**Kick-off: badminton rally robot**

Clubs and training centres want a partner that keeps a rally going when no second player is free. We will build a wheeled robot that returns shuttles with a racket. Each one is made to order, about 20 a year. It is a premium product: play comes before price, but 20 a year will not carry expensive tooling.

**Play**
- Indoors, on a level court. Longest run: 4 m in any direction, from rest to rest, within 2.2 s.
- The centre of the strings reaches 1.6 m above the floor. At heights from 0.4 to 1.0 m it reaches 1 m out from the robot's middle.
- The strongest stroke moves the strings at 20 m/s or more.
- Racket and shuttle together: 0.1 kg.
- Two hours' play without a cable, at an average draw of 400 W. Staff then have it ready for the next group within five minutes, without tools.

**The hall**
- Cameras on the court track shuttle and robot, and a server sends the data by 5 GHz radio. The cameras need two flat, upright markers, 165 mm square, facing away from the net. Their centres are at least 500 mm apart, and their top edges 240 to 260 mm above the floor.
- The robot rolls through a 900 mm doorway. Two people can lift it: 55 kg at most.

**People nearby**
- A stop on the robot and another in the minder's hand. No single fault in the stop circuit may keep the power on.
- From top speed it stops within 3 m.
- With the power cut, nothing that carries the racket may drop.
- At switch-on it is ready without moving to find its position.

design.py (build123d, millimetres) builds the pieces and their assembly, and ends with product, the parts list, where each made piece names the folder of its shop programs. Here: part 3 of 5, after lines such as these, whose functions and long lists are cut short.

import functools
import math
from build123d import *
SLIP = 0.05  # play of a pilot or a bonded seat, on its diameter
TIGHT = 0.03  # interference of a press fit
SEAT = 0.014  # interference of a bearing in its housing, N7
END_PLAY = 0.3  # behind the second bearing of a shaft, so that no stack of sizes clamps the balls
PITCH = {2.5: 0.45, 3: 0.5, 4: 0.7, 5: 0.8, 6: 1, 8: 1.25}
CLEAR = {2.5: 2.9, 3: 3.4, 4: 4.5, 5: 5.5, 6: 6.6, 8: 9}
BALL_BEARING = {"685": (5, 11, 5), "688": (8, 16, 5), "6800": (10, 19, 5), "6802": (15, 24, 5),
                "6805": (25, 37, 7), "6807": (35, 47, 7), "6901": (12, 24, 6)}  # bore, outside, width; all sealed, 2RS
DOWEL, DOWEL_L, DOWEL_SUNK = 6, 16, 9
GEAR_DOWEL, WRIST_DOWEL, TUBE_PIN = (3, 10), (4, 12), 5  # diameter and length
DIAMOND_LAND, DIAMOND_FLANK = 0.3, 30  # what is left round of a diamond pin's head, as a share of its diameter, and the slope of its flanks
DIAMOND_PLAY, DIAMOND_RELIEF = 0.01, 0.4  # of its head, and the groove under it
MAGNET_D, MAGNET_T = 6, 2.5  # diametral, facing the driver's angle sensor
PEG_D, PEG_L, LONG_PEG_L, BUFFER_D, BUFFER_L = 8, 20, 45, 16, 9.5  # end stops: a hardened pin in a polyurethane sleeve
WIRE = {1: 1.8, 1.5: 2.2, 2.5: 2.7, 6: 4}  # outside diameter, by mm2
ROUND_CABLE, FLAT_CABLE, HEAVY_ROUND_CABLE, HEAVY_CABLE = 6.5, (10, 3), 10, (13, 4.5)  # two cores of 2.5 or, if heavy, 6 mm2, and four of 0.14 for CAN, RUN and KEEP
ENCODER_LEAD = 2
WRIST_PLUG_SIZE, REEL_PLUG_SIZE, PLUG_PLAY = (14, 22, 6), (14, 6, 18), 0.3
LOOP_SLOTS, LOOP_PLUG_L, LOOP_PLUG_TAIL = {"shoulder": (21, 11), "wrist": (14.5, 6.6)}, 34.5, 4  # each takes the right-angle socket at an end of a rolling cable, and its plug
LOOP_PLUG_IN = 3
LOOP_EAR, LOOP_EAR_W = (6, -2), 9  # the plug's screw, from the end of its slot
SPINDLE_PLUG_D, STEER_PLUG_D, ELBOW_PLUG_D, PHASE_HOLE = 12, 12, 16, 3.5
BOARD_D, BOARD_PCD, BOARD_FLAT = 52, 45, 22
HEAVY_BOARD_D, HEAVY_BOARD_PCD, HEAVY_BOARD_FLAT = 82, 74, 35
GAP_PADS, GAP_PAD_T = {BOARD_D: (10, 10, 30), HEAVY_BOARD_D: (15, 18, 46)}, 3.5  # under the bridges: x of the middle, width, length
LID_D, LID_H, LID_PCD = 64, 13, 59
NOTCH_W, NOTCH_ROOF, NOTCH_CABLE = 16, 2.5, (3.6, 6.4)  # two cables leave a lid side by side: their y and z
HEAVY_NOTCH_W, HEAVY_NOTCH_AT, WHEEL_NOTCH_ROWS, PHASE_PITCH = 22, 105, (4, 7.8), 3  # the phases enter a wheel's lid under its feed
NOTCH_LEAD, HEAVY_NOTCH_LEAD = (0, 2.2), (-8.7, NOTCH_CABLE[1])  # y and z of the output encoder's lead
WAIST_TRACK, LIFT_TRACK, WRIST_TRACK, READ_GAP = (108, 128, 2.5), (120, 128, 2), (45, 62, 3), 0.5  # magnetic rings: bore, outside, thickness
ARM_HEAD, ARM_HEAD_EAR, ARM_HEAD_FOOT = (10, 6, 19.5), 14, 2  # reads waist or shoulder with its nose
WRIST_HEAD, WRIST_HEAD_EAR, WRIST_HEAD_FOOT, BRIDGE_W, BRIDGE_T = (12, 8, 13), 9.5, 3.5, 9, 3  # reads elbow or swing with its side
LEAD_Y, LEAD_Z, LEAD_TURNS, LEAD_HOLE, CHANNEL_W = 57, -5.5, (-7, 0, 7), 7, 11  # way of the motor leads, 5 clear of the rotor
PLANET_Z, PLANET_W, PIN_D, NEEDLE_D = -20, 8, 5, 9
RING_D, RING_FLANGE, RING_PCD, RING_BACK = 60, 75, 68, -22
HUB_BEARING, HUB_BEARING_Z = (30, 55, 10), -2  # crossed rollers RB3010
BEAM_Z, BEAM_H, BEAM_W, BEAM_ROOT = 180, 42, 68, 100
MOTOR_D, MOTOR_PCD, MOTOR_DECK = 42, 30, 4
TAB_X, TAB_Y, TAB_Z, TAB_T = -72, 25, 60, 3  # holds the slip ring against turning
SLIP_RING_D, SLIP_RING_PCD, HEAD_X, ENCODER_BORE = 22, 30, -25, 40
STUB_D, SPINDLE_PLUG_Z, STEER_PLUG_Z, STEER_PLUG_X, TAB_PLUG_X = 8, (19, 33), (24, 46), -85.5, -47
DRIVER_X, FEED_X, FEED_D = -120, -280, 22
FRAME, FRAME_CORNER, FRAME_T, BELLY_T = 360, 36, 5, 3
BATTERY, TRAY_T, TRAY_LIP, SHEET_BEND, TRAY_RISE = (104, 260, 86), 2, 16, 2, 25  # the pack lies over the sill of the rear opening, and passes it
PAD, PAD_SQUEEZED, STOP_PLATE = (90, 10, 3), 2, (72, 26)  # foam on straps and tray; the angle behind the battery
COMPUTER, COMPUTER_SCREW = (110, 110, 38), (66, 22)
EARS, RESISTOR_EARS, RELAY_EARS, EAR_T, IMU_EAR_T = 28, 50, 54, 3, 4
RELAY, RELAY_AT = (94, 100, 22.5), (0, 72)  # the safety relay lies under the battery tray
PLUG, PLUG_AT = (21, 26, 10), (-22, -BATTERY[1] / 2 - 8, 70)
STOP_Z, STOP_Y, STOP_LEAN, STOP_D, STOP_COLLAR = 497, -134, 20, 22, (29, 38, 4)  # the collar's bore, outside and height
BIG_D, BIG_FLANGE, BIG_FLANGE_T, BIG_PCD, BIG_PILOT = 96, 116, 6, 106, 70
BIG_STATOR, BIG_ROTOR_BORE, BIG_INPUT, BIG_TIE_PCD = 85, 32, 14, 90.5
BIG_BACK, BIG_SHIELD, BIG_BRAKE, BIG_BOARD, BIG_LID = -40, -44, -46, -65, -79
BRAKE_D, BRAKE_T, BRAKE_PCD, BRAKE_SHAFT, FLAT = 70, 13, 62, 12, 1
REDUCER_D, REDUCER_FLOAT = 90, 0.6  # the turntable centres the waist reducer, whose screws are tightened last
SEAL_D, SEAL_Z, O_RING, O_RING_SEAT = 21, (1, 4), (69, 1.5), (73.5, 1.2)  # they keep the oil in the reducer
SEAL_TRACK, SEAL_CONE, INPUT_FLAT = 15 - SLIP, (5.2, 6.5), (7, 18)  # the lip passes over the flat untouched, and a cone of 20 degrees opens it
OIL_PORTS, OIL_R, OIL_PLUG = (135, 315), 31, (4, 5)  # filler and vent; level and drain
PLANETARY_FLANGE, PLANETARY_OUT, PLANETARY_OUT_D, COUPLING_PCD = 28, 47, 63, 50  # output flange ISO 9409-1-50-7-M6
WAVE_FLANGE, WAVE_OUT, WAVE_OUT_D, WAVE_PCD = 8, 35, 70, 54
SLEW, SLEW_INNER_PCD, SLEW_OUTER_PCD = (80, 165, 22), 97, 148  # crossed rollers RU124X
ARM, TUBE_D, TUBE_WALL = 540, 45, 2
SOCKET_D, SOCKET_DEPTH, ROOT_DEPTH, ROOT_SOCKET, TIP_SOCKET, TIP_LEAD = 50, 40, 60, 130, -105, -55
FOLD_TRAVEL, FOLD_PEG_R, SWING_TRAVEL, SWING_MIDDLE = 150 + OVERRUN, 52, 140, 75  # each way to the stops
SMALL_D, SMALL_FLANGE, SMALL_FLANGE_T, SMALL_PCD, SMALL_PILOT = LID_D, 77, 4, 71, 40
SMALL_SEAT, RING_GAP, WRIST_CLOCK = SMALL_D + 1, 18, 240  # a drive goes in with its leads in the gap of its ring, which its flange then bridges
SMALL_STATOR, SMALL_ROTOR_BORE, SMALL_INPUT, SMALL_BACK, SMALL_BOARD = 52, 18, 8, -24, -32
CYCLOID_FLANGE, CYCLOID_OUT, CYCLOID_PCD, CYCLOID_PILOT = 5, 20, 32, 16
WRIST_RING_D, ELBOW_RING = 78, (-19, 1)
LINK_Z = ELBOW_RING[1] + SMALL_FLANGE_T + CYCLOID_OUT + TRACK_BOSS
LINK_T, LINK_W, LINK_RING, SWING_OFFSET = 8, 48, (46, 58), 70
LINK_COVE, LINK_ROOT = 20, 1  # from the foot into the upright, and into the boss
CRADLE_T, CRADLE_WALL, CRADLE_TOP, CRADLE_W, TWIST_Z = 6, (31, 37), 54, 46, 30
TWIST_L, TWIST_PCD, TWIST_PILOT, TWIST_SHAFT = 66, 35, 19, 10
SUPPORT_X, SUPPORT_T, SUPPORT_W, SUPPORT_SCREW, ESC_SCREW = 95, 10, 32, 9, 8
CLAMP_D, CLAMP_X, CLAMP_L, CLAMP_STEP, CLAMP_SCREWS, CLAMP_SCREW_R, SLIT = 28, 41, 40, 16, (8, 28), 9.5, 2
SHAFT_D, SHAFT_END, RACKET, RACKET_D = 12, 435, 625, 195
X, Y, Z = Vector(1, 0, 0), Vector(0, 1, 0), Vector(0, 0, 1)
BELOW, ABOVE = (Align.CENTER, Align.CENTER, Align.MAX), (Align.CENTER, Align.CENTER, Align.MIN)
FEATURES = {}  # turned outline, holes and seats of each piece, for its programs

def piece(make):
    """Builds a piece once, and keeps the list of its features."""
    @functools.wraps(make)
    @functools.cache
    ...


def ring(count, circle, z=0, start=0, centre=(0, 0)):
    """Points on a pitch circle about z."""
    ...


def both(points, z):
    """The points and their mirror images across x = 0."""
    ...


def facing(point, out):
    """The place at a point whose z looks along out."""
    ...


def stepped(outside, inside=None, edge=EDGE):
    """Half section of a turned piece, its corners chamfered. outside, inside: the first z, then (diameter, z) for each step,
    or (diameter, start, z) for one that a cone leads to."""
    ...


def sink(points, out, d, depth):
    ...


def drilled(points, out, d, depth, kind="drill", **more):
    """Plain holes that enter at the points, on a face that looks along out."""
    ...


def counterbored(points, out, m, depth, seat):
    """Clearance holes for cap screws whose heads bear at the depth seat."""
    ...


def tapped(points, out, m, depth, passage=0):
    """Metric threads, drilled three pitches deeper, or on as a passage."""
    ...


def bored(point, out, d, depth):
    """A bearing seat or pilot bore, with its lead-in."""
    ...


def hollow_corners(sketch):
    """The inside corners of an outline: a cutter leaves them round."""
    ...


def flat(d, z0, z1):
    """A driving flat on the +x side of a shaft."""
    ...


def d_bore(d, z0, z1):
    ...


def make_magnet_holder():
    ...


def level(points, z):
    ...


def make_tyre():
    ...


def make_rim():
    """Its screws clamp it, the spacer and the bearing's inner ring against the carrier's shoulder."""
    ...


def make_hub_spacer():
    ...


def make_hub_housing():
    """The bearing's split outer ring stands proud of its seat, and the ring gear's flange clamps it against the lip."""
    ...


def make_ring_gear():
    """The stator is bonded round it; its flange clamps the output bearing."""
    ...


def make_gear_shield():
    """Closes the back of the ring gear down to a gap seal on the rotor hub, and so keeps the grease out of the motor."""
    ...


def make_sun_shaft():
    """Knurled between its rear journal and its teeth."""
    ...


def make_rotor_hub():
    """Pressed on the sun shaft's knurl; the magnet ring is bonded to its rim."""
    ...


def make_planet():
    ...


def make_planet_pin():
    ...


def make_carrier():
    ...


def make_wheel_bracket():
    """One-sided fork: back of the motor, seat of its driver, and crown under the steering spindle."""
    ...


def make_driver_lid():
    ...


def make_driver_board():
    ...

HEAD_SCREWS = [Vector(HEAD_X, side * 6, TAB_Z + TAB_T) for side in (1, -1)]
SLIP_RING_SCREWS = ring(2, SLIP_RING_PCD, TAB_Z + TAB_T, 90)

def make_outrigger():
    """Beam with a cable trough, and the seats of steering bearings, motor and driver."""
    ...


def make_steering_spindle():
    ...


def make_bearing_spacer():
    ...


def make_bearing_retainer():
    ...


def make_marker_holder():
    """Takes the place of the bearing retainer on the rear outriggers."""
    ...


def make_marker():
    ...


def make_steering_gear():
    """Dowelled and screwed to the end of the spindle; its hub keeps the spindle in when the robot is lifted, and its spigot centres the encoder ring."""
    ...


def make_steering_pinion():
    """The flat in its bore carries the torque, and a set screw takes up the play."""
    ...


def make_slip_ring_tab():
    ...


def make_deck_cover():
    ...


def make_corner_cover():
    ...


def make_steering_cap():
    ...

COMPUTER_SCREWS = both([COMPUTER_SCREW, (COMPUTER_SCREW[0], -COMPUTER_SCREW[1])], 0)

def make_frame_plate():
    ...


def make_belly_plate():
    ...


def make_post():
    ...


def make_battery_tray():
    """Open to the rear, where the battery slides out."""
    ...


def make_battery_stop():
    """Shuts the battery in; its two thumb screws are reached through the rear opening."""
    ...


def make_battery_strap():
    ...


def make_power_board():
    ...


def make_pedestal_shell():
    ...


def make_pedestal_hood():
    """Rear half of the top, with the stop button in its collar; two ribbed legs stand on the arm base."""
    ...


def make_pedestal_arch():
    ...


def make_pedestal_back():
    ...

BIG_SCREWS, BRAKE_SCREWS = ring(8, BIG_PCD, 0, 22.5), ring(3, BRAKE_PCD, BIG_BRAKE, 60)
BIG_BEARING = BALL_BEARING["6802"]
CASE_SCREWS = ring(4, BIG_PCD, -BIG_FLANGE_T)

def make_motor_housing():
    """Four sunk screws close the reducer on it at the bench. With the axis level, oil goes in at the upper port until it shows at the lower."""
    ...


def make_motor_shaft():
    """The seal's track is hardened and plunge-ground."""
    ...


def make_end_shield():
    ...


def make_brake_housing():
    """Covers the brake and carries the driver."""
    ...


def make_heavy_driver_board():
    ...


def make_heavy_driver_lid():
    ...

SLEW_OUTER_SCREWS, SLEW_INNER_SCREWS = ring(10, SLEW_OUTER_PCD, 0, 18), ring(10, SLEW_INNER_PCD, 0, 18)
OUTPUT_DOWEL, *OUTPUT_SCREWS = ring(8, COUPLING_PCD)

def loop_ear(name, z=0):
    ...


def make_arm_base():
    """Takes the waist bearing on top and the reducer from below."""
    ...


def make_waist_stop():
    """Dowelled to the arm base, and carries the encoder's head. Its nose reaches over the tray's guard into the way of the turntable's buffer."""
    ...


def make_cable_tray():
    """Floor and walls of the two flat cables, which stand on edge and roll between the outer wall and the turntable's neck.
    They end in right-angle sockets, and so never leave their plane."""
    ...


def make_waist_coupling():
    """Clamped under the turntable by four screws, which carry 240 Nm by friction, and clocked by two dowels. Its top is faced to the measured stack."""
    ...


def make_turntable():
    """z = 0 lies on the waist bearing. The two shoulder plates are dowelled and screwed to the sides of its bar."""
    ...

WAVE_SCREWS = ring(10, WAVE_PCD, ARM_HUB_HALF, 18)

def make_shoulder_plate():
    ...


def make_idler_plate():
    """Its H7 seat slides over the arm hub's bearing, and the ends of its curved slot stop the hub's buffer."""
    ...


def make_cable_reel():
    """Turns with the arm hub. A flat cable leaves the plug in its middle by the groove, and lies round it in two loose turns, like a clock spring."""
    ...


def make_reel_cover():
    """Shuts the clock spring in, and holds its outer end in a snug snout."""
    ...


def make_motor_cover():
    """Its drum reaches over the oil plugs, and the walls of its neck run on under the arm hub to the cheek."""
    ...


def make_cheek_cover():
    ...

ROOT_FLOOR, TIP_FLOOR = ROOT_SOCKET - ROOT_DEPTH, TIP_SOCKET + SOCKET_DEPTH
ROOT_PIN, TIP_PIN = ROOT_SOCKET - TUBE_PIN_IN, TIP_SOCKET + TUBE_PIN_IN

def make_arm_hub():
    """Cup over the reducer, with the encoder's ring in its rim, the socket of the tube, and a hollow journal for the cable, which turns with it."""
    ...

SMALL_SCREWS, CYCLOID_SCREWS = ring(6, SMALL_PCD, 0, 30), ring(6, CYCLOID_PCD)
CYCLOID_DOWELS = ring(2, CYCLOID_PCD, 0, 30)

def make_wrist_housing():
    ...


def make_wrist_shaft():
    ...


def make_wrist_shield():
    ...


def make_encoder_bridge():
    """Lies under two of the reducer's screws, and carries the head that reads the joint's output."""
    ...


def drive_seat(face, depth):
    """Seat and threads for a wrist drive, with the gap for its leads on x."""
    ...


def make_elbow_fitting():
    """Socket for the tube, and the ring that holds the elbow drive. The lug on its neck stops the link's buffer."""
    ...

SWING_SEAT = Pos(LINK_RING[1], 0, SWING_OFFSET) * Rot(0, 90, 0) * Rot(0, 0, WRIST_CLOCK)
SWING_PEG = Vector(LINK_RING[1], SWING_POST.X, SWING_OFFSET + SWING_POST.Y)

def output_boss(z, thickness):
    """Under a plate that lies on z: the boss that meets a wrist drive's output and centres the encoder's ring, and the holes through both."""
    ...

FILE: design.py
@piece
def make_elbow_link():
    """Angle between the elbow's output and the swing drive. A wide cove leads the swing's torque from the ring into the foot."""
    (back, front), foot = LINK_RING, LINK_Z + LINK_T
    with BuildPart() as link:
        with BuildSketch(Plane.XY.offset(LINK_Z)):
            Circle(LINK_W / 2)
            Rectangle(front, LINK_W, align=(Align.MIN, Align.CENTER))
        extrude(amount=LINK_T)
        with BuildSketch(Plane.YZ.offset(front)) as upright:
            with Locations((0, SWING_OFFSET)):
                Circle(WRIST_RING_D / 2)
            with Locations((0, LINK_Z)):
                Rectangle(LINK_W, SWING_OFFSET - LINK_Z, align=(Align.CENTER, Align.MIN))
            SlotCenterPoint((SWING_PEG.Y / 2, (SWING_PEG.Z + SWING_OFFSET) / 2), (SWING_PEG.Y, SWING_PEG.Z), BUFFER_D)
            fillet(hollow_corners(upright), 8.5)
        extrude(amount=back - LINK_COVE - front)
        with BuildSketch(Plane.XZ):
            with Locations((back, foot)):
                RectangleRounded(3 * LINK_COVE, 2 * WRIST_RING_D, LINK_COVE, align=(Align.MAX, Align.MIN))
        extrude(amount=WRIST_RING_D, both=True, mode=Mode.SUBTRACT)
        drive_seat(SWING_SEAT, front - back + LINK_COVE)
        output_boss(LINK_Z, LINK_T)
        fillet(link.edges().sort_by_distance((-WRIST_TRACK[0] / 2, 0, LINK_Z))[0], LINK_ROOT)
        drilled([Vector(FOLD_PEG_R, 0, LINK_Z)], -Z, PEG_D - TIGHT, SWING_OFFSET - SMALL_SEAT / 2 - LINK_Z + 0.5, "ream")
        drilled([SWING_PEG], X, PEG_D - TIGHT, front - back, "ream")
    return link.part


TWIST_SCREWS = [Vector(CRADLE_WALL[1], p.X, TWIST_Z + p.Y) for p in ring(4, TWIST_PCD, start=45)]
SUPPORT_SCREWS = [Vector(SUPPORT_X + SUPPORT_T / 2, side * SUPPORT_SCREW) for side in (1, -1)]
ESC_SCREWS = [Vector(sum(CRADLE_WALL) / 2, side * ESC_SCREW, CRADLE_TOP) for side in (1, -1)]
SUPPORT_BEARING, SUPPORT_FOOT = BALL_BEARING["6901"], CRADLE_T - 1


@piece
def make_racket_cradle():
    """On the swing drive's output; x runs along the racket."""
    end = SUPPORT_X + SUPPORT_T + 3
    with BuildPart() as cradle:
        with BuildSketch():
            Circle(CRADLE_W / 2)
            side = [(0, CRADLE_W / 2), (CRADLE_WALL[1], CRADLE_W / 2), (SUPPORT_X, SUPPORT_W / 2), (end, SUPPORT_W / 2)]
            Polygon(*[(x, -y) for x, y in side], *side[::-1], align=None)
            with Locations(((CRADLE_WALL[1] + SUPPORT_X) / 2, 0)):
                SlotOverall(40, 16, mode=Mode.SUBTRACT)
        extrude(amount=CRADLE_T)
        with Locations(X * sum(CRADLE_WALL) / 2):
            Box(CRADLE_WALL[1] - CRADLE_WALL[0], CRADLE_W, CRADLE_TOP, align=ABOVE)
        with Locations((SUPPORT_X + SUPPORT_T / 2, 0, SUPPORT_FOOT)):
            Box(SUPPORT_T + 0.1, CRADLE_W, CRADLE_T, align=ABOVE, mode=Mode.SUBTRACT)
        output_boss(0, CRADLE_T)
        drilled(SUPPORT_SCREWS, -Z, CLEAR[4], SUPPORT_FOOT)
        tapped(ESC_SCREWS, Z, 3, 6.5)
        drilled([Vector(CRADLE_WALL[1], 0, TWIST_Z)], X, TWIST_PILOT + 0.25, CRADLE_WALL[1] - CRADLE_WALL[0])
        drilled(TWIST_SCREWS, X, CLEAR[4], CRADLE_WALL[1] - CRADLE_WALL[0])
    return cradle.part


@piece
def make_racket_support():
    """Bearing block for the extension; z runs along the racket."""
    foot = SUPPORT_FOOT - TWIST_Z
    with BuildPart() as support:
        with BuildSketch():
            Circle(SUPPORT_W / 2)
            Rectangle(SUPPORT_W, -foot, align=(Align.CENTER, Align.MAX))
        extrude(amount=SUPPORT_T)
        bored(Z * SUPPORT_T, Z, SUPPORT_BEARING[1] - SEAT, SUPPORT_BEARING[2])
        sink([Z * SUPPORT_T], Z, 20, SUPPORT_T)
        tapped([Vector(side * SUPPORT_SCREW, foot, SUPPORT_T / 2) for side in (1, -1)], -Y, 4, 8.5)
    return support.part


CLAMP_SEAT = 4.5
CLAMP_POINTS = [Vector(-CLAMP_SCREW_R, CLAMP_SEAT, z) for z in CLAMP_SCREWS]


@piece
def make_racket_clamp():
    """Slit coupling between motor shaft and extension, with a set screw on the shaft's flat."""
    with BuildPart() as clamp:
        revolve(stepped([0, (CLAMP_D, CLAMP_L)], [0, (TWIST_SHAFT + 0.02, CLAMP_STEP), (SHAFT_D + 0.02, CLAMP_L)]), Axis.Z)
        with Locations((-CLAMP_D / 2, 0, 0)):
            Box(CLAMP_D, SLIT, CLAMP_L, align=ABOVE, mode=Mode.SUBTRACT)
        with Locations((3.3 - CLAMP_SCREW_R, CLAMP_SEAT, 0)):
            Box(CLAMP_D, CLAMP_D, CLAMP_L, align=(Align.MAX, Align.MIN, Align.MIN), mode=Mode.SUBTRACT)
        drilled(CLAMP_POINTS, Y, CLEAR[3], CLAMP_SEAT - SLIT / 2)
        tapped([p - Y * (CLAMP_SEAT + SLIT / 2) for p in CLAMP_POINTS], Y, 3, 11)
        tapped([Vector(CLAMP_D / 2, 0, CLAMP_SCREWS[0])], X, 4, 10)
    return clamp.part


# ================================================================ Bought parts

def turned(outside, inside=None, edge=0.3):
    with BuildPart() as part:
        revolve(stepped(outside, inside, edge), Axis.Z)
    return part.part


def hexagon(across, z, height, mode=Mode.ADD):
    extrude(Pos(0, 0, z) * Face(Wire.make_polygon(ring(6, across / math.cos(math.radians(30))))), height, dir=Z, mode=mode)


@piece
def make_cap_screw(m, length):
    head, key = {2.5: (4.5, 2), 3: (5.5, 2.5), 4: (7, 3), 5: (8.5, 4), 6: (10, 5), 8: (13, 6)}[m]
    with BuildPart() as screw:
        revolve(stepped([-length, (m, 0), (head, m)], edge=m / 10), Axis.Z)
        hexagon(key, 0.45 * m, m, Mode.SUBTRACT)
    return screw.part


@piece
def make_button_screw(m, length):
    head, key, high = {2.5: (4.7, 1.5, 1.4), 3: (5.7, 2, 1.65), 4: (7.6, 2.5, 2.2), 5: (9.5, 3, 2.75)}[m]
    with BuildPart() as screw:
        with BuildSketch(Plane.XZ):
            Polygon((0, -length), (0.38 * m, -length), (m / 2, 0.12 * m - length), (m / 2, 0), (head / 2, 0), (head / 2, 0.15 * high),
                    (0.45 * head, 0.4 * high), (0.22 * head, high), (0, high), align=None)
        revolve(axis=Axis.Z)
        hexagon(key, 0.35 * high, high, Mode.SUBTRACT)
    return screw.part


@piece
def make_countersunk_screw(m, length):
    head = 2.24 * m
    with BuildPart() as screw:
        with BuildSketch(Plane.XZ):
            Polygon((0, -length), (0.4 * m, -length), (m / 2, 0.1 * m - length), (m / 2, (m - head) / 2), (head / 2, 0), (0, 0), align=None)
        revolve(axis=Axis.Z)
        hexagon(2 * m / 3, -0.4 * m, m, Mode.SUBTRACT)
    return screw.part


@piece
def make_set_screw(m, length):
    with BuildPart() as screw:
        revolve(stepped([-length, (m, 0)], edge=0.12 * m), Axis.Z)
        hexagon(m / 2, -0.39 * length, length, Mode.SUBTRACT)
    return screw.part


@piece
def make_nut(m, across, height, collar=0):
    with BuildPart() as nut:
        hexagon(across, 0, height)
        Cylinder(0.45 * across, height + collar, align=ABOVE)
        Hole(m / 2)
    return nut.part


@piece
def make_sleeve(bore, d, z0, z1):
    return turned([z0, (d, z1)], [z0, (bore, z1)] if bore else None, 0.2)


@piece
def make_diamond_pin(d, length, shank):
    """Press-fit shank, relief groove and g6 head. The head bears only on two lands, along y, and has room along x."""
    head = d - DIAMOND_PLAY
    land = Vector(DIAMOND_LAND, math.sqrt(1 - DIAMOND_LAND ** 2)) * head / 2
    wide = land.X + land.Y * math.tan(math.radians(DIAMOND_FLANK))
    long = wide / math.tan(math.radians(DIAMOND_FLANK))
    with BuildPart() as pin:
        add(turned([0, (d, shank), (d - DIAMOND_RELIEF, shank + DIAMOND_RELIEF), (head, length)], edge=0.2))
        with BuildSketch(Plane.XY.offset(shank + DIAMOND_RELIEF)):
            Circle(d)
            Polygon((wide, 0), (0, long), (-wide, 0), (0, -long), align=None, mode=Mode.SUBTRACT)
        extrude(amount=length - shank, mode=Mode.SUBTRACT)
    return pin.part


@piece
def make_grommet(bore, d, length):
    """Pushed into its hole up to the lip."""
    return turned([-length, (d, 0), (d + 1.6, 1.5)], [-length, (bore, 1.5)])


@piece
def make_loop_socket(name):
    """The rolling cable leaves the side of its far end."""
    length, width = LOOP_SLOTS[name]
    with BuildPart() as body:
        with BuildSketch(Plane.XY.offset(-LOOP_PLUG_IN)):
            SlotOverall(length - PLUG_PLAY / 2, width - PLUG_PLAY / 2)
        extrude(amount=LOOP_PLUG_IN - LOOP_PLUG_L)
    return body.part


@piece
def make_loop_plug(name):
    length, width = LOOP_SLOTS[name]
    with BuildPart() as plug:
        with BuildSketch(Plane.XY.offset(LOOP_PLUG_TAIL)):
            SlotOverall(length - PLUG_PLAY, width - PLUG_PLAY)
        extrude(amount=-LOOP_PLUG_TAIL - LOOP_PLUG_IN)
        with BuildSketch():
            SlotCenterPoint((length / 2, LOOP_EAR[1]), loop_ear(name), LOOP_EAR_W)
        extrude(amount=EAR_T)
        drilled([loop_ear(name, EAR_T)], Z, CLEAR[4], EAR_T)
    return plug.part


@piece
def make_cable_grip(inner, notch, height, ways):
    """Fills the notch of a lid, which squeezes it round the cables. ways: y, z, width and thickness of each."""
    with BuildPart() as grip:
        with BuildSketch(Plane.YZ.offset(inner)):
            Rectangle(notch + 0.6, height - NOTCH_ROOF + 0.4, align=(Align.CENTER, Align.MIN))
            for y, z, width, thickness in ways:
                with Locations((y, z)):
                    SlotOverall(width, thickness, mode=Mode.SUBTRACT) if width > thickness else Circle(width / 2, mode=Mode.SUBTRACT)
        extrude(amount=4)
    return grip.part


@piece
def make_pad(*sizes):
    with BuildPart() as pad:
        Box(*sizes, align=ABOVE)
    return pad.part


@piece
def make_o_ring(bore, cord):
    with BuildPart() as seal:
        Torus((bore + cord) / 2, cord / 2)
    return seal.part


@piece
def make_standoff():
    with BuildPart() as standoff:
        hexagon(8, 0, TRAY_RISE)
        Cylinder(2.5, 6, align=BELOW)
        tapped([Z * TRAY_RISE], Z, 5, 10)
    return standoff.part


@piece
def make_tube():
    """Cut to length, and drilled in one setting for both cross pins."""
    with BuildPart() as tube:
        add(turned([ROOT_FLOOR, (TUBE_D, ARM + TIP_FLOOR)], [ROOT_FLOOR, (TUBE_D - 2 * TUBE_WALL, ARM + TIP_FLOOR)], 0.2))
        sink([Vector(TUBE_D / 2, 0, z) for z in (ROOT_PIN, ARM + TIP_PIN)], X, TUBE_PIN + TIGHT, TUBE_D)
    return tube.part


@piece
def make_spindle_socket():
    """Takes the keyed end of the slip ring's rotor, and so turns it."""
    with BuildPart() as socket:
        add(turned([SPINDLE_PLUG_Z[0], (SPINDLE_PLUG_D - 2 * SLIP, SPINDLE_PLUG_Z[1])]))
        d_bore(STUB_D - SLIP - TIGHT, SPINDLE_PLUG_Z[1] - 6.5, SPINDLE_PLUG_Z[1])
    return socket.part


@piece
def make_slip_ring_rotor():
    with BuildPart() as rotor:
        add(turned([-36, (STUB_D, -15.5)]))
        flat(STUB_D, -36, -29)
    return rotor.part


@piece
def make_elbow_plug():
    return turned([-9, (ELBOW_PLUG_D - 2 * SLIP, 0), (ELBOW_PLUG_D + 2, 3), (ELBOW_PLUG_D - 3, 16)])


@piece
def make_thumb_screw():
    return turned([-10, (5, 0), (20, 4)], edge=0.5)


def race(sizes, outer):
    """One ring of a rolling bearing."""
    bore, d, width = sizes
    parting = bore + 0.32 * (d - bore)
    return turned([0, (d if outer else parting, width)], [0, (parting + 0.45 if outer else bore, width)])


make_race = piece(race)


@piece
def make_slew_outer():
    with BuildPart() as outer:
        revolve(stepped([0, (SLEW[1], SLEW[2])], [0, (124, SLEW[2])], 1), Axis.Z)
        counterbored(level(SLEW_OUTER_SCREWS, SLEW[2]), Z, 5, SLEW[2], 5.5)
    return outer.part


@piece
def make_slew_inner():
    with BuildPart() as inner:
        revolve(stepped([0, (123, SLEW[2])], [0, (SLEW[0], SLEW[2])], 1), Axis.Z)
        tapped(level(SLEW_INNER_SCREWS, SLEW[2]), Z, 5, SLEW[2])
    return inner.part


@piece
def make_stator(d, bore, z0, z1, turns):
    """Lamination stack with the end turns of its winding."""
    return turned([z0 - turns, (d - 5, z0), (d, z1), (d - 5, z1 + turns)], [z0 - turns, (bore + 3, z0), (bore, z1), (bore + 3, z1 + turns)])


@piece
def make_steering_motor():
    with BuildPart() as motor:
        revolve(stepped([-37, (MOTOR_D, 0), (20, 2)], [-37, (0, -8), (6.2, 2)]), Axis.Z)
        tapped(ring(4, MOTOR_PCD, 0, 45), Z, 3, 7.5)
    return motor.part


@piece
def make_motor_output(d, start, end):
    """A gearmotor's shaft with its flat."""
    with BuildPart() as shaft:
        revolve(stepped([start, (d, end)]), Axis.Z)
        flat(d, end - 14, end)
    return shaft.part


@piece
def make_slip_ring():
    with BuildPart() as body:
        revolve(stepped([-25, (SLIP_RING_D, 0), (36, 2.5)], [-25, (8.2, -15), (0, 2.5)]), Axis.Z)
        drilled(level(SLIP_RING_SCREWS, 2.5), Z, CLEAR[2.5], 2.5)
    return body.part


@piece
def make_encoder_head():
    with BuildPart() as head:
        Box(12, 18, 6, align=BELOW)
        tapped([p - Vector(HEAD_X, 0, p.Z) for p in HEAD_SCREWS], Z, 2.5, 4)
    return head.part


def reading_head(sizes, ear, foot):
    with BuildPart() as head:
        Box(*sizes, align=ABOVE)
        with BuildSketch():
            SlotCenterToCenter(2 * ear, sizes[1])
        extrude(amount=foot)
        drilled(both([(ear, 0)], foot), Z, CLEAR[2.5], foot)
    return head.part


@piece
def make_track(bore, d, thickness):
    return turned([0, (d, thickness)], [0, (bore, thickness)], thickness / 5)


@piece
def make_arm_head():
    with BuildPart() as head:
        add(reading_head(ARM_HEAD, ARM_HEAD_EAR, ARM_HEAD_FOOT))
        chamfer(head.edges().group_by(Axis.Z)[-1].sort_by(Axis.Y)[0], 4)
    return head.part


@piece
def make_wrist_head():
    return reading_head(WRIST_HEAD, WRIST_HEAD_EAR, WRIST_HEAD_FOOT)


def reducer_case(outside, inside, screws, m, flange):
    with BuildPart() as case:
        revolve(stepped(outside, inside), Axis.Z)
        drilled(level(screws, flange), Z, CLEAR[m], flange)
    return case.part


def reducer_output(outside, inside, screws, m, face, depth):
    with BuildPart() as output:
        revolve(stepped(outside, inside), Axis.Z)
        tapped(level(screws, face), Z, m, depth)
    return output.part


@piece
def make_keyed_disc(d, bore, z0, z1, relief=None):
    """A reducer's input or a brake's disc, driven by the flat of the rotor shaft."""
    with BuildPart() as disc:
        revolve(stepped([z0, (d, z1)], relief and [z0, relief, (0, z1)]), Axis.Z)
        d_bore(bore, z0, z1)
    return disc.part


@piece
def make_planetary_case():
    with BuildPart() as case:
        add(reducer_case([0, (BIG_FLANGE, PLANETARY_FLANGE), (REDUCER_D, 41)], [0, O_RING_SEAT, (BIG_PILOT, 6), (40, 26), (PLANETARY_OUT_D + 0.5, 41)],
                         BIG_SCREWS, 5, PLANETARY_FLANGE))
        tapped(level(CASE_SCREWS, 0), -Z, 3, 8.5)
    return case.part


@piece
def make_planetary_output():
    with BuildPart() as output:
        add(reducer_output([26.5, (PLANETARY_OUT_D, PLANETARY_OUT)], None, OUTPUT_SCREWS, 6, PLANETARY_OUT, 13.5))
        sink(level([OUTPUT_DOWEL], PLANETARY_OUT), Z, DOWEL + SEAT, 8)
    return output.part

@piece
def make_wave_case():
    with BuildPart() as case:
        add(reducer_case([0, (BIG_FLANGE, 31)], [0, O_RING_SEAT, (BIG_PILOT, 3.5), (82, 20), (WAVE_OUT_D + 0.5, 31)], BIG_SCREWS, 5, WAVE_FLANGE))
        sink(level(BIG_SCREWS, 31), Z, 11, 31 - WAVE_FLANGE)
        tapped(level(CASE_SCREWS, 0), -Z, 3, 8.5)
    return case.part


@piece
def make_wave_output():
    """The flexspline with its flange."""
    return reducer_output([5, (81.6, 19.6), (WAVE_OUT_D, WAVE_OUT)], [5, (80, 18.5), (0, WAVE_OUT)], WAVE_SCREWS, 6, WAVE_OUT, 10)


@piece
def make_cycloid_case():
    return reducer_case([0, (SMALL_FLANGE, CYCLOID_FLANGE), (62, 18)], [0, (SMALL_PILOT, 2.5), (36, 10), (44.5, 18)], SMALL_SCREWS, 3, CYCLOID_FLANGE)


@piece
def make_cycloid_output():
    end = CYCLOID_OUT + 3
    with BuildPart() as output:
        add(reducer_output([10.5, (44, CYCLOID_OUT), (CYCLOID_PILOT, end)], [10.5, (SMALL_INPUT + 1, 13), (0, end)], CYCLOID_SCREWS, 4, CYCLOID_OUT, 7.2))
        sink(level(CYCLOID_DOWELS, CYCLOID_OUT), Z, WRIST_DOWEL[0] + SEAT, 6.5)
    return output.part


@piece
def make_brake():
    with BuildPart() as brake:
        revolve(stepped([BIG_BRAKE - BRAKE_T, (BRAKE_D, BIG_BRAKE)], [BIG_BRAKE - BRAKE_T, (26, BIG_BRAKE)]), Axis.Z)
        drilled(level(BRAKE_SCREWS, BIG_BRAKE - BRAKE_T), -Z, CLEAR[3], BRAKE_T)
        drilled(level(BRAKE_SCREWS, BIG_BRAKE - BRAKE_T), -Z, 6, 3)
    return brake.part


@piece
def make_twist_motor():
    with BuildPart() as motor:
        revolve(stepped([-TWIST_L, (MOTOR_D - 3, -40), (MOTOR_D, 0), (TWIST_PILOT, 3)], [-TWIST_L, (0, -10), (TWIST_SHAFT + 0.2, 3)], 1), Axis.Z)
        tapped(ring(4, TWIST_PCD, 0, 45), Z, 4, 7.5)
    return motor.part


@piece
def make_twist_driver():
    with BuildPart() as driver:
        with BuildSketch():
            with Locations((-25, 0)):
                RectangleRounded(42, 24, 3)
        extrude(amount=11)
        Box(9, 24, 2.5, align=ABOVE)
        drilled([Vector(0, p.Y, 2.5) for p in ESC_SCREWS], Z, CLEAR[3], 2.5)
    return driver.part


@piece
def make_racket():
    """Round head on a short shaft, whose ferrule is bonded into the extension."""
    inside = RACKET_D / 2 - 6
    with BuildPart() as racket:
        Cylinder(inside + 1, 0.8)  # the close-woven white face
        with BuildSketch(Plane.XZ):
            with Locations((inside + 3, 0)):
                RectangleRounded(6, 11, 2.5)
        revolve(axis=Axis.Z)
        with Locations(facing(X * (SHAFT_END - RACKET), X)):
            Cylinder(4.5, RACKET - SHAFT_END - inside - 2, align=ABOVE)
            Cylinder(SHAFT_D / 2, 6, align=ABOVE)
            Cylinder((SHAFT_D - 2) / 2 - SLIP, 40, align=BELOW)
    return racket.part


@piece
def make_plug(width, length, high):
    """A keyed plug."""
    with BuildPart() as plug:
        Box(width, length, high, align=ABOVE)
        chamfer(plug.edges().filter_by(Axis.Y).group_by(Axis.X)[-1], high / 4)
    return plug.part


PLUG_SEAT = Pos(PLUG_AT) * Rot(90, 0, 0) * Pos(0, -PLUG[1] / 2, -PLUG[2] / 2)


@piece
def make_battery():
    """13 x 4 cells of size 21700, standing in five staggered rows; socket and handle at the rear."""
    plug = PLUG_SEAT * Pos(0, 0, TIGHT) * make_plug(PLUG[0] - 2 * TIGHT, PLUG[1], PLUG[2] - 2 * TIGHT)
    with BuildPart() as pack:
        Box(*BATTERY, align=ABOVE)
        fillet(pack.edges(), 5)
        with Locations(PLUG_AT):
            Box(PLUG[0] + 5, 16, 18)
        add(plug, mode=Mode.SUBTRACT)
        with BuildSketch(Plane.YZ.offset(-4)):
            with Locations((-BATTERY[1] / 2, BATTERY[2] / 2 + 6)):
                RectangleRounded(50, 60, 10)
                RectangleRounded(40, 50, 5, mode=Mode.SUBTRACT)
        extrude(amount=12)
    return pack.part


@piece
def make_computer():
    with BuildPart() as computer:
        Box(*COMPUTER, align=BELOW)
        Box(2 * COMPUTER_SCREW[0] + 12, 2 * COMPUTER_SCREW[1] + 14, 4, align=BELOW)
        with Locations(Z * -COMPUTER[2]):
            with GridLocations(10, 0, 10, 1):
                Box(6, COMPUTER[1], 6, align=ABOVE, mode=Mode.SUBTRACT)
        drilled(COMPUTER_SCREWS, Z, CLEAR[4], 4)
    return computer.part


@piece
def make_eared(length, width, high, corner, ears=EARS, foot=EAR_T):
    """A unit on a foot with two screw ears."""
    with BuildPart() as unit:
        with BuildSketch():
            RectangleRounded(length, width, corner)
        extrude(amount=high)
        with BuildSketch():
            SlotCenterToCenter(2 * ears, 12)
        extrude(amount=foot)
        drilled(both([(ears, 0)], foot), Z, CLEAR[4], foot)
    return unit.part


@piece
def make_slot_nut():
    with BuildPart() as nut:
        with BuildSketch(Plane.XZ):
            Polygon((-7.5, 0), (-7.5, -2.3), (-4.5, -5), (4.5, -5), (7.5, -2.3), (7.5, 0), align=None)
        extrude(amount=8, both=True)
        tapped([Vector()], Z, 4, 5)
    return nut.part


@piece
def make_stop_button():
    with BuildPart() as button:
        revolve(stepped([-26, (STOP_D, 0), (28, 4), (18, 9), (32, 19)]), Axis.Z)
        fillet(button.edges().group_by(Axis.Z)[-1], 0.5)
    return button.part


@piece
def make_antenna():
    with BuildPart() as antenna:
        with BuildLine(Plane.XZ) as path:
            FilletPolyline((0, 0), (0, -22), (34, -26), radius=12)
        with BuildSketch():
            Circle(4.5)
        sweep(path=path.line)
        Cylinder(3, 10, align=ABOVE)
    return antenna.part


# ================================================================ List of pieces

ALU, STRONG, SHEET, STEEL, GEAR_STEEL = "aluminium 6061-T6", "aluminium 7075-T6", "aluminium 5052-H32", "alloy steel 42CrMo4", "case-hardening steel 16MnCr5"
BLACK, GRAPHITE, ANODISED, BRIGHT = "#1c1d20 paint", "#3a3c40 paint", "black anodised", "aluminium"
SHAPES, PIECES = {}, {}


def made(name, make, material, finish):
    SHAPES[name] = make
    PIECES[name] = {"folder": name.lower().replace(" ", "_"), "material": material, "finish": finish}


def bought(name, sold_as, make, *sizes, **facts):
    SHAPES[name] = functools.partial(make, *sizes)
    PIECES[name] = {"bought": sold_as, **facts}


def threads(make):
    """The tapped holes of a bought unit."""
    make()
    return [{"male": False, "d": f["d"], "pitch": PITCH[f["d"]], "from": list(f["at"]), "to": list(f["at"] - f["out"] * f["depth"])}
            for f in FEATURES[make.__name__] if f["kind"] == "tap"]


made("Tyre", make_tyre, "rubber NR", "black rubber")
made("Rim", make_rim, ALU, ANODISED)
made("Hub spacer", make_hub_spacer, ALU, BRIGHT)
made("Hub housing", make_hub_housing, ALU, ANODISED)
made("Ring gear", make_ring_gear, STEEL, "steel")
made("Gear shield", make_gear_shield, SHEET, BRIGHT)
made("Magnet holder", make_magnet_holder, ALU, BRIGHT)
made("Sun shaft", make_sun_shaft, GEAR_STEEL, "steel")
made("Rotor hub", make_rotor_hub, STRONG, BRIGHT)
made("Planet", make_planet, GEAR_STEEL, "steel")
made("Planet pin", make_planet_pin, "bearing steel 100Cr6", "steel")
made("Carrier", make_carrier, STRONG, BRIGHT)
made("Wheel bracket", make_wheel_bracket, STRONG, ANODISED)
made("Driver lid", make_driver_lid, ALU, BRIGHT)
made("Driver board", make_driver_board, "FR4", "green plastic")
made("Outrigger", make_outrigger, STRONG, BRIGHT)
made("Steering spindle", make_steering_spindle, STRONG, ANODISED)
made("Bearing spacer", make_bearing_spacer, ALU, BRIGHT)
made("Bearing retainer", make_bearing_retainer, SHEET, ANODISED)
made("Marker holder", make_marker_holder, SHEET, ANODISED)
made("Marker", make_marker, SHEET, "white paint")
made("Steering gear", make_steering_gear, STEEL, "steel")
made("Steering pinion", make_steering_pinion, STEEL, "steel")
made("Slip ring tab", make_slip_ring_tab, SHEET, BRIGHT)
made("Deck cover", make_deck_cover, "ASA", GRAPHITE)
made("Corner cover", make_corner_cover, "ASA", GRAPHITE)
made("Steering cap", make_steering_cap, "ASA", GRAPHITE)
made("Frame plate", make_frame_plate, STRONG, BRIGHT)
made("Belly plate", make_belly_plate, STRONG, ANODISED)
made("Post", make_post, "aluminium 6063-T6", BRIGHT)
made("Battery tray", make_battery_tray, SHEET, BRIGHT)
made("Battery stop", make_battery_stop, SHEET, BRIGHT)
made("Battery strap", make_battery_strap, SHEET, BRIGHT)
made("Power board", make_power_board, "FR4", "green plastic")
made("Pedestal shell", make_pedestal_shell, "ASA", GRAPHITE)
made("Pedestal hood", make_pedestal_hood, "ASA", GRAPHITE)
made("Pedestal arch", make_pedestal_arch, "ASA", "#e6f2f8 paint")
made("Pedestal back", make_pedestal_back, "ASA", GRAPHITE)
made("Motor housing", make_motor_housing, ALU, BRIGHT)
made("Motor shaft", make_motor_shaft, STEEL, "steel")
made("End shield", make_end_shield, ALU, BRIGHT)
made("Brake housing", make_brake_housing, ALU, BRIGHT)
made("Heavy driver board", make_heavy_driver_board, "FR4", "green plastic")
made("Heavy driver lid", make_heavy_driver_lid, ALU, BRIGHT)
made("Arm base", make_arm_base, STRONG, BRIGHT)
made("Waist stop", make_waist_stop, STRONG, BRIGHT)
made("Cable tray", make_cable_tray, "ASA", "black plastic")
made("Waist coupling", make_waist_coupling, STEEL, "blackened steel")
made("Turntable", make_turntable, STRONG, ANODISED)
made("Shoulder plate", make_shoulder_plate, STRONG, ANODISED)
made("Idler plate", make_idler_plate, STRONG, ANODISED)
made("Cable reel", make_cable_reel, "ASA", "black plastic")
made("Reel cover", make_reel_cover, "ASA", "black plastic")
made("Motor cover", make_motor_cover, "ASA", BLACK)
made("Cheek cover", make_cheek_cover, "ASA", BLACK)
made("Arm hub", make_arm_hub, STRONG, ANODISED)
made("Wrist housing", make_wrist_housing, ALU, ANODISED)
made("Wrist shaft", make_wrist_shaft, STEEL, "steel")
made("Wrist shield", make_wrist_shield, ALU, ANODISED)
made("Wrist lid", make_driver_lid, ALU, ANODISED)
PIECES["Wrist lid"]["folder"] = PIECES["Driver lid"]["folder"]
made("Encoder bridge", make_encoder_bridge, SHEET, ANODISED)
made("Elbow fitting", make_elbow_fitting, STRONG, ANODISED)
made("Elbow link", make_elbow_link, STRONG, ANODISED)
made("Racket cradle", make_racket_cradle, STRONG, BRIGHT)
made("Racket support", make_racket_support, STRONG, BRIGHT)
made("Racket clamp", make_racket_clamp, STRONG, BRIGHT)

for size, sizes in BALL_BEARING.items():
    bought(f"Bearing {size} inner", f"BEARING {size}", make_race, sizes, False, **({"grams": 10, "material": "steel"} if size == "6807" else {}))
    bought(f"Bearing {size} outer", f"BEARING {size}", make_race, sizes, True, **({"grams": 19, "material": "steel"} if size == "6807" else {}))
for name in ("Bearing 6807 inner", "Bearing 6807 outer"):
    PIECES[name]["bought"] = "sealed ball bearing 6807-2RS 35x47x7"
HUB_ROLLERS, WAIST_ROLLERS = "sealed crossed roller bearing RB3010 30x55x10", "sealed crossed roller bearing RU124X 80x165x22"
bought("Hub bearing inner", HUB_ROLLERS, make_race, HUB_BEARING, False, grams=40, material="steel", finish="steel")
bought("Hub bearing outer", HUB_ROLLERS, make_race, HUB_BEARING, True, grams=80, material="steel", finish="steel")
bought("Waist bearing inner", WAIST_ROLLERS, make_slew_inner, grams=1110, material="steel", finish="steel", threads=threads(make_slew_inner))
bought("Waist bearing outer", WAIST_ROLLERS, make_slew_outer, grams=1500, material="steel", finish="steel")
bought("Needle bearing", "drawn cup needle bearing HK0508 5x9x8", make_sleeve, PIN_D + 0.03, NEEDLE_D, 0, PLANET_W, grams=2, material="steel", finish="steel")
bought("Sensor magnet", f"MAGNET {MAGNET_D}x{MAGNET_T}", make_sleeve, 0, MAGNET_D, 0, MAGNET_T)

HUB_MOTOR = "frameless outer-rotor motor 8110, 48 V 600 W, 1.35 Nm, 3.3 Nm peak"
BIG_MOTOR = "frameless motor 85x20, 48 V, 2.3 Nm, 6.8 Nm peak, 3.5 kW peak"
SMALL_MOTOR = "frameless motor 52x10, 48 V 400 W, 0.5 Nm, 1.5 Nm peak"
bought("Hub stator", HUB_MOTOR, make_stator, 81, RING_D, -22, -12, 2.4, grams=165, material="steel", finish="copper")
bought("Hub rotor", HUB_MOTOR, make_sleeve, 82, 87, -26.5, -11.5, grams=70, material="steel", finish="steel")
bought("Motor stator", BIG_MOTOR, make_stator, BIG_STATOR, 53, -32, -12, 5, grams=480, material="steel", finish="copper")
bought("Motor rotor", BIG_MOTOR, make_sleeve, BIG_ROTOR_BORE, 52, -33, -11, grams=170, material="steel", finish="steel")
bought("Wrist stator", SMALL_MOTOR, make_stator, SMALL_STATOR, 31, -18, -8, 3, grams=105, material="steel", finish="copper")
bought("Wrist rotor", SMALL_MOTOR, make_sleeve, SMALL_ROTOR_BORE, 30, -18.5, -7.5, grams=32, material="steel", finish="steel")

PLANETARY, CYCLOID = "planetary reducer 90 flange, 25:1, 160 Nm", "cycloidal reducer 62 with output bearing, 33:1, 45 Nm"
WAVE = "flat strain wave reducer size 32 with output bearing, 50:1, oil-filled: 53 Nm, 151 Nm repeated peak, 268 Nm momentary, 7000 rpm"
INPUT_RELIEF = (16, INPUT_FLAT[0] + END_PLAY)
bought("Waist reducer case", PLANETARY, make_planetary_case, grams=1250, material="steel", finish="blackened steel", threads=threads(make_planetary_case))
bought("Waist reducer input", PLANETARY, make_keyed_disc, 38, BIG_INPUT, 4.5, 26.3, INPUT_RELIEF, grams=150, material="steel", finish="steel")
bought("Waist reducer output", PLANETARY, make_planetary_output, grams=480, material="steel", finish="steel", threads=threads(make_planetary_output))
bought("Shoulder reducer case", WAVE, make_wave_case, grams=1300, material="steel", finish="blackened steel", threads=threads(make_wave_case))
bought("Wave generator", WAVE, make_keyed_disc, 79.8, BIG_INPUT, 4.5, 18, INPUT_RELIEF, grams=260, material="steel", finish="steel")
bought("Shoulder reducer output", WAVE, make_wave_output, grams=440, material="steel", finish="steel", threads=threads(make_wave_output))
bought("Wrist reducer case", CYCLOID, make_cycloid_case, grams=150, material="steel", finish="blackened steel")
bought("Wrist reducer input", CYCLOID, make_keyed_disc, 34, SMALL_INPUT, 3.5, 10.3, grams=35, material="steel", finish="steel")
bought("Wrist reducer output", CYCLOID, make_cycloid_output, grams=75, material="steel", finish="steel", threads=threads(make_cycloid_output))
BRAKE = "spring-applied brake 70x13, 48 V 8 W, 2.4 Nm"
bought("Brake", BRAKE, make_brake, grams=260, material="steel", finish="blackened steel")
bought("Brake disc", BRAKE, make_keyed_disc, 25, BRAKE_SHAFT, BIG_BRAKE - 10, BIG_BRAKE - 1, grams=25, material="steel", finish="steel")
bought("Shaft seal", "radial shaft seal 15x21x3", make_sleeve, BIG_BEARING[0] - 0.4, SEAL_D + 0.4, *SEAL_Z, grams=1, material="rubber FKM", finish="black rubber")
bought("Oil plug", "hexagon socket plug M{}x{} with pre-applied thread sealant".format(*OIL_PLUG), make_set_screw, *OIL_PLUG, grams=0.4, material="steel", finish="zinc steel",
       threads=[{"male": True, "d": OIL_PLUG[0], "pitch": PITCH[OIL_PLUG[0]], "from": [0, 0, 0], "to": [0, 0, -OIL_PLUG[1]]}])
bought("O-ring", "ORING {}x{}".format(*O_RING), make_o_ring, *O_RING)
for name, d, grams in (("Gap pad", BOARD_D, 3), ("Heavy gap pad", HEAVY_BOARD_D, 9)):  # 1.9 and 0.7 K/W
    bought(name, "self-adhesive thermal gap pad {1}x{2}x{3}, 6 W/mK".format(*GAP_PADS[d], GAP_PAD_T), make_pad, *GAP_PADS[d][1:], GAP_PAD_T,
           grams=grams, material="silicone", finish="grey rubber")

STEER_MOTOR = "brushless motor 3508 with 5.2:1 gearhead and encoder, 48 V 170 W, 1.3 Nm, 3.5 Nm peak"
TWIST_MOTOR = "brushless motor 42 with 19.2:1 gearhead, encoder and absolute output encoder, 48 V 200 W, 2 Nm, 4 Nm peak"
bought("Steering motor", STEER_MOTOR, make_steering_motor, grams=210, material="aluminium", finish=BLACK, threads=threads(make_steering_motor))
bought("Steering motor shaft", STEER_MOTOR, make_motor_output, 6, -7.5, 19, grams=5, material="steel", finish="steel")
bought("Twist motor", TWIST_MOTOR, make_twist_motor, grams=340, material="aluminium", finish=BLACK, threads=threads(make_twist_motor))
bought("Twist motor shaft", TWIST_MOTOR, make_motor_output, TWIST_SHAFT, -9.5, 25, grams=20, material="steel", finish="steel")
bought("Twist driver", "brushless servo driver with CAN, terminator and torque-off input, 48 V 20 A", make_twist_driver, grams=35, material="aluminium", finish=BRIGHT)
SLIP_RING, ENCODER = "capsule slip ring 22 with plug-in rotor, 2 x 30 A and 4 signals", "absolute magnetic ring encoder 56x40, 3.3 V"
bought("Slip ring", SLIP_RING, make_slip_ring, grams=35, material="plastic", finish="black plastic")
bought("Slip ring rotor", SLIP_RING, make_slip_ring_rotor, grams=8, material="plastic", finish="black plastic")
bought("Encoder ring", ENCODER, make_sleeve, ENCODER_BORE, 56, 0, 2, grams=14, material="steel", finish="blackened steel")
bought("Encoder head", ENCODER, make_encoder_head, grams=4, material="plastic", finish="black plastic", threads=threads(make_encoder_head))
for joint, sizes, grams in (("Waist", WAIST_TRACK, 65), ("Shoulder", LIFT_TRACK, 20), ("Wrist", WRIST_TRACK, 27)):
    bought(f"{joint} encoder ring", "magnetic ring {1}x{0} for an absolute encoder".format(*sizes), make_track, *sizes, grams=grams, material="steel", finish="blackened steel")
for joint, make, d in (("Arm", make_arm_head, WAIST_TRACK[1]), ("Wrist", make_wrist_head, WRIST_TRACK[1])):
    bought(f"{joint} encoder head", f"absolute magnetic encoder head for ring {d}, 3.3 V", make, grams=4, material="plastic", finish="black plastic")

bought("Upper arm", "roll-wrapped carbon fibre tube 45 x 2", make_tube, grams=175, material="carbon fibre", finish="#4a4846 plastic")
bought("Extension", "roll-wrapped carbon fibre tube 12 x 1", make_sleeve, SHAFT_D - 2, SHAFT_D, CLAMP_X + CLAMP_STEP, SHAFT_END, grams=20, material="carbon fibre", finish="#c9c9cc plastic")
bought("Racket", "strung badminton racket head with shaft, carbon fibre", make_racket, grams=60, material="carbon fibre", finish="white plastic")

bought("Battery", "lithium-ion battery 48 V 20 Ah, 100 A peak, with BMS protection and thermistor", make_battery, grams=4800, material="plastic", finish="#2b2d30 plastic")
bought("Battery plug", "XT90-S anti-spark plug, 90 A", make_plug, *PLUG, grams=12, material="plastic", finish="#e8e4d8 plastic")
bought("Wrist plug", "keyed plug pair, XT30 with 4 signal pins, 30 A", make_plug, *WRIST_PLUG_SIZE, grams=4, material="plastic", finish="yellow plastic")
for feed, amps, grams in (("shoulder", 60, 12), ("wrist", 30, 6)):
    poles, look = f"2 x {amps} A and 4 signals", dict(material="plastic", finish="yellow plastic")
    bought(f"{feed.title()} loop socket", f"keyed right-angle socket for flat cable, {poles}", make_loop_socket, feed, grams=grams, **look)
    bought(f"{feed.title()} loop plug", f"keyed plug with screw ear, {poles}", make_loop_plug, feed, grams=grams / 2, **look)
bought("Reel plug", "keyed right-angle plug pair, XT30 with 4 signal pins, 30 A", make_pad, *REEL_PLUG_SIZE, grams=4, material="plastic", finish="yellow plastic")
bought("Elbow plug", "keyed round bulkhead plug pair 16 mm, 2 x 30 A and 4 signals", make_elbow_plug, grams=10, material="plastic", finish="black plastic")
bought("Steering plug", "keyed round plug pair 12 mm, 3 x 15 A", make_sleeve, 0, STEER_PLUG_D - 2 * SLIP, *STEER_PLUG_Z, grams=5, material="plastic", finish="black plastic")
bought("Spindle socket", "keyed round socket 12 mm, 2 x 30 A and 4 signals", make_spindle_socket, grams=4, material="plastic", finish="black plastic")
bought("Computer", "fanless industrial computer with CAN and radio, 48 V 40 W", make_computer, grams=750, material="aluminium", finish=BLACK)
bought("Contactor", "DC contactor 100 A with mirror contact, coil 48 V 2 W", make_eared, 42, 42, 55, 20, grams=190, material="plastic", finish="black plastic")
bought("Main fuse", "MIDI fuse 58 V 80 A in its holder", make_eared, 42, 22, 24, 3, grams=45, material="plastic", finish="black plastic")
bought("Logic fuse", "blade fuse 58 V 3 A in its holder", make_eared, 42, 16, 18, 3, grams=20, material="plastic", finish="black plastic")
bought("Stop receiver", "fail-safe wireless emergency stop receiver with two guided contacts, 48 V 1.5 W, in a set with its hand transmitter", make_eared, 42, 22, 20, 3, grams=50, material="plastic", finish="yellow plastic")
bought("Safety relay", "two-channel safety relay with cross-fault detection, one instant and two delayed contacts, 48 V 4 W", make_eared, *RELAY, 2, RELAY_EARS,
       grams=240, material="plastic", finish="yellow plastic")
bought("Braking resistor", "aluminium-housed braking resistor 1.5 ohm 200 W with thermostat, 1 NC at 100 C", make_eared, 84, 40, 20, 2, RESISTOR_EARS,
       grams=190, material="aluminium", finish="brass")
bought("Inertial sensor", "inertial measurement unit with CAN, 5 V", make_eared, 40, 22, 12, 3, EARS, IMU_EAR_T, grams=25, material="aluminium", finish="red paint")
STOP_THREAD = {"d": STOP_D, "pitch": 1.5}
bought("Stop button", "emergency stop switch 22 mm, 2 NC, 60 V 5 A", make_stop_button, grams=45, material="plastic", finish="red plastic",
       threads=[{"male": True, **STOP_THREAD, "from": [0, 0, 0], "to": [0, 0, -26]}])
bought("Stop button nut", "panel nut M22x1.5", make_nut, STOP_D, 27, 4, grams=3, material="plastic", finish="black plastic",
       threads=[{"male": False, **STOP_THREAD, "from": [0, 0, 0], "to": [0, 0, 4]}])
bought("Antenna", "elbow stub antenna 5 GHz", make_antenna, grams=8, material="plastic", finish="black plastic",
       threads=[{"male": True, "d": 6, "pitch": 1, "from": [0, 0, 0], "to": [0, 0, 10]}])
bought("Antenna nut", "ISO4032 M6", make_nut, 6, 10, 5.2)
bought("Lock nut M6", "ISO7040 M6", make_nut, 6, 10, 5.2, 1.8)
bought("Lock nut M4", "ISO10511 M4", make_nut, 4, 7, 3.2, 1.8)
bought("Marker stud", "STUD M4x12", make_sleeve, 0, 4, 0, 12)
bought("Insert M4", "INSERT M4x8", make_sleeve, 4, 5, -8, 0)
bought("Slot nut", "T-slot nut 8 M4", make_slot_nut, grams=7, material="steel", finish="zinc steel", threads=threads(make_slot_nut))
bought("Dowel", f"ISO2338 {DOWEL}x{DOWEL_L}", make_sleeve, 0, DOWEL, 0, DOWEL_L)
for name, (d, length) in (("Gear dowel", GEAR_DOWEL), ("Wrist dowel", WRIST_DOWEL), ("Tube pin", (TUBE_PIN, SOCKET_D))):
    bought(name, f"ISO2338 {d}x{length}", make_sleeve, 0, d, 0, length)
for name, (d, length), shank, grams in (("Gear diamond pin", GEAR_DOWEL, GEAR_DOWEL[1] / 2, 0.5), ("Wrist diamond pin", WRIST_DOWEL, WRIST_DOWEL[1] / 2, 1),
                                        ("Diamond pin", (DOWEL, DOWEL_L), DOWEL_SUNK, 3)):
    bought(name, f"hardened diamond locating pin {d}x{length} with press-fit shank", make_diamond_pin, d, length, shank, grams=grams, material="steel", finish="steel")
for name, length, grams in (("Stop pin", PEG_L, 8), ("Long stop pin", LONG_PEG_L, 16)):
    bought(name, f"hardened dowel pin {PEG_D}x{length} to ISO 8734", make_sleeve, 0, PEG_D, 0, length, grams=grams, material="steel", finish="steel")
bought("Stop buffer", "polyurethane buffer sleeve 8x16, 90 Shore A", make_sleeve, PEG_D - 0.3, BUFFER_D, 0, BUFFER_L, grams=2, material="rubber PU", finish="black rubber")
bought("Standoff", f"hexagon standoff M5x{TRAY_RISE}, male and female", make_standoff, grams=9, material="steel", finish="zinc steel",
       threads=[*threads(make_standoff), {"male": True, "d": 5, "pitch": PITCH[5], "from": [0, 0, 0], "to": [0, 0, -6]}])
bought("Thumb screw", "knurled thumb screw M5x10 to DIN 653", make_thumb_screw, grams=11, material="steel", finish="blackened steel",
       threads=[{"male": True, "d": 5, "pitch": PITCH[5], "from": [0, 0, 0], "to": [0, 0, -10]}])
for name, bore, d, length, grams in (("Frame grommet", 16, FEED_D, FRAME_T, 1.3), ("Hub grommet", 5.6, LEAD_HOLE, 5, 0.1),
                                     ("Phase grommet", WIRE[1.5], PHASE_HOLE, 6, 0.05), ("Lead grommet", WIRE[6], 5, 2.5, 0.1)):
    bought(name, f"rubber cable grommet {bore}x{d}", make_grommet, bore, d, length, grams=grams, material="rubber EPDM", finish="black rubber")
SMALL_NOTCH, HEAVY_NOTCH = (LID_PCD - LID_D / 2, NOTCH_W, LID_H), (BIG_TIE_PCD - BIG_D / 2, HEAVY_NOTCH_W, BIG_BOARD - BIG_LID)
for name, use, notch, ways in (
        ("Cable grip", "two round cables and a lead", SMALL_NOTCH,
         (*((side * NOTCH_CABLE[0], NOTCH_CABLE[1], ROUND_CABLE, ROUND_CABLE) for side in (1, -1)), (*NOTCH_LEAD, ENCODER_LEAD, ENCODER_LEAD))),
        ("Wheel grip", "three wires and a flat cable", SMALL_NOTCH,
         (*((k * PHASE_PITCH, WHEEL_NOTCH_ROWS[0], WIRE[1.5], WIRE[1.5]) for k in (-1, 0, 1)), (0, WHEEL_NOTCH_ROWS[1], *FLAT_CABLE))),
        ("Heavy grip", "a flat cable and a lead", HEAVY_NOTCH, ((0, NOTCH_CABLE[1], *HEAVY_CABLE), (*HEAVY_NOTCH_LEAD, ENCODER_LEAD, ENCODER_LEAD)))):
    bought(name, f"split rubber strain relief for {use}", make_cable_grip, *notch, ways, grams=0.6, material="rubber EPDM", finish="black rubber")
bought("Battery pad", "self-adhesive foam strip {}x{}x{}".format(*PAD), make_pad, *PAD, grams=0.5, material="foam EPDM", finish="black rubber")
bought("Tab spacer", "aluminium spacer 4.3x8x18", make_sleeve, 4.3, 8, 0, TAB_Z - BEAM_H, grams=2, material="aluminium", finish=BRIGHT)
bought("Board spacer", "nylon spacer 4.3x12x6", make_sleeve, 4.3, 12, 0, 6, grams=1, material="PA6", finish="white plastic")
SCREWS = {"Cap": ("ISO4762", make_cap_screw), "Button": ("ISO7380", make_button_screw), "Set": ("ISO4026", make_set_screw),
          "Countersunk": ("ISO10642", make_countersunk_screw)}  # all without a lock nut are set with threadlocker


# ================================================================ Assembly

PLACES, BODIES, JOINS, JOINTS, STOPS, COUPLES, DRIVES, CABLES = {}, {"base": []}, [], [], [], [], [], []
HERE, FLIP = Location(), Rot(180, 0, 0)
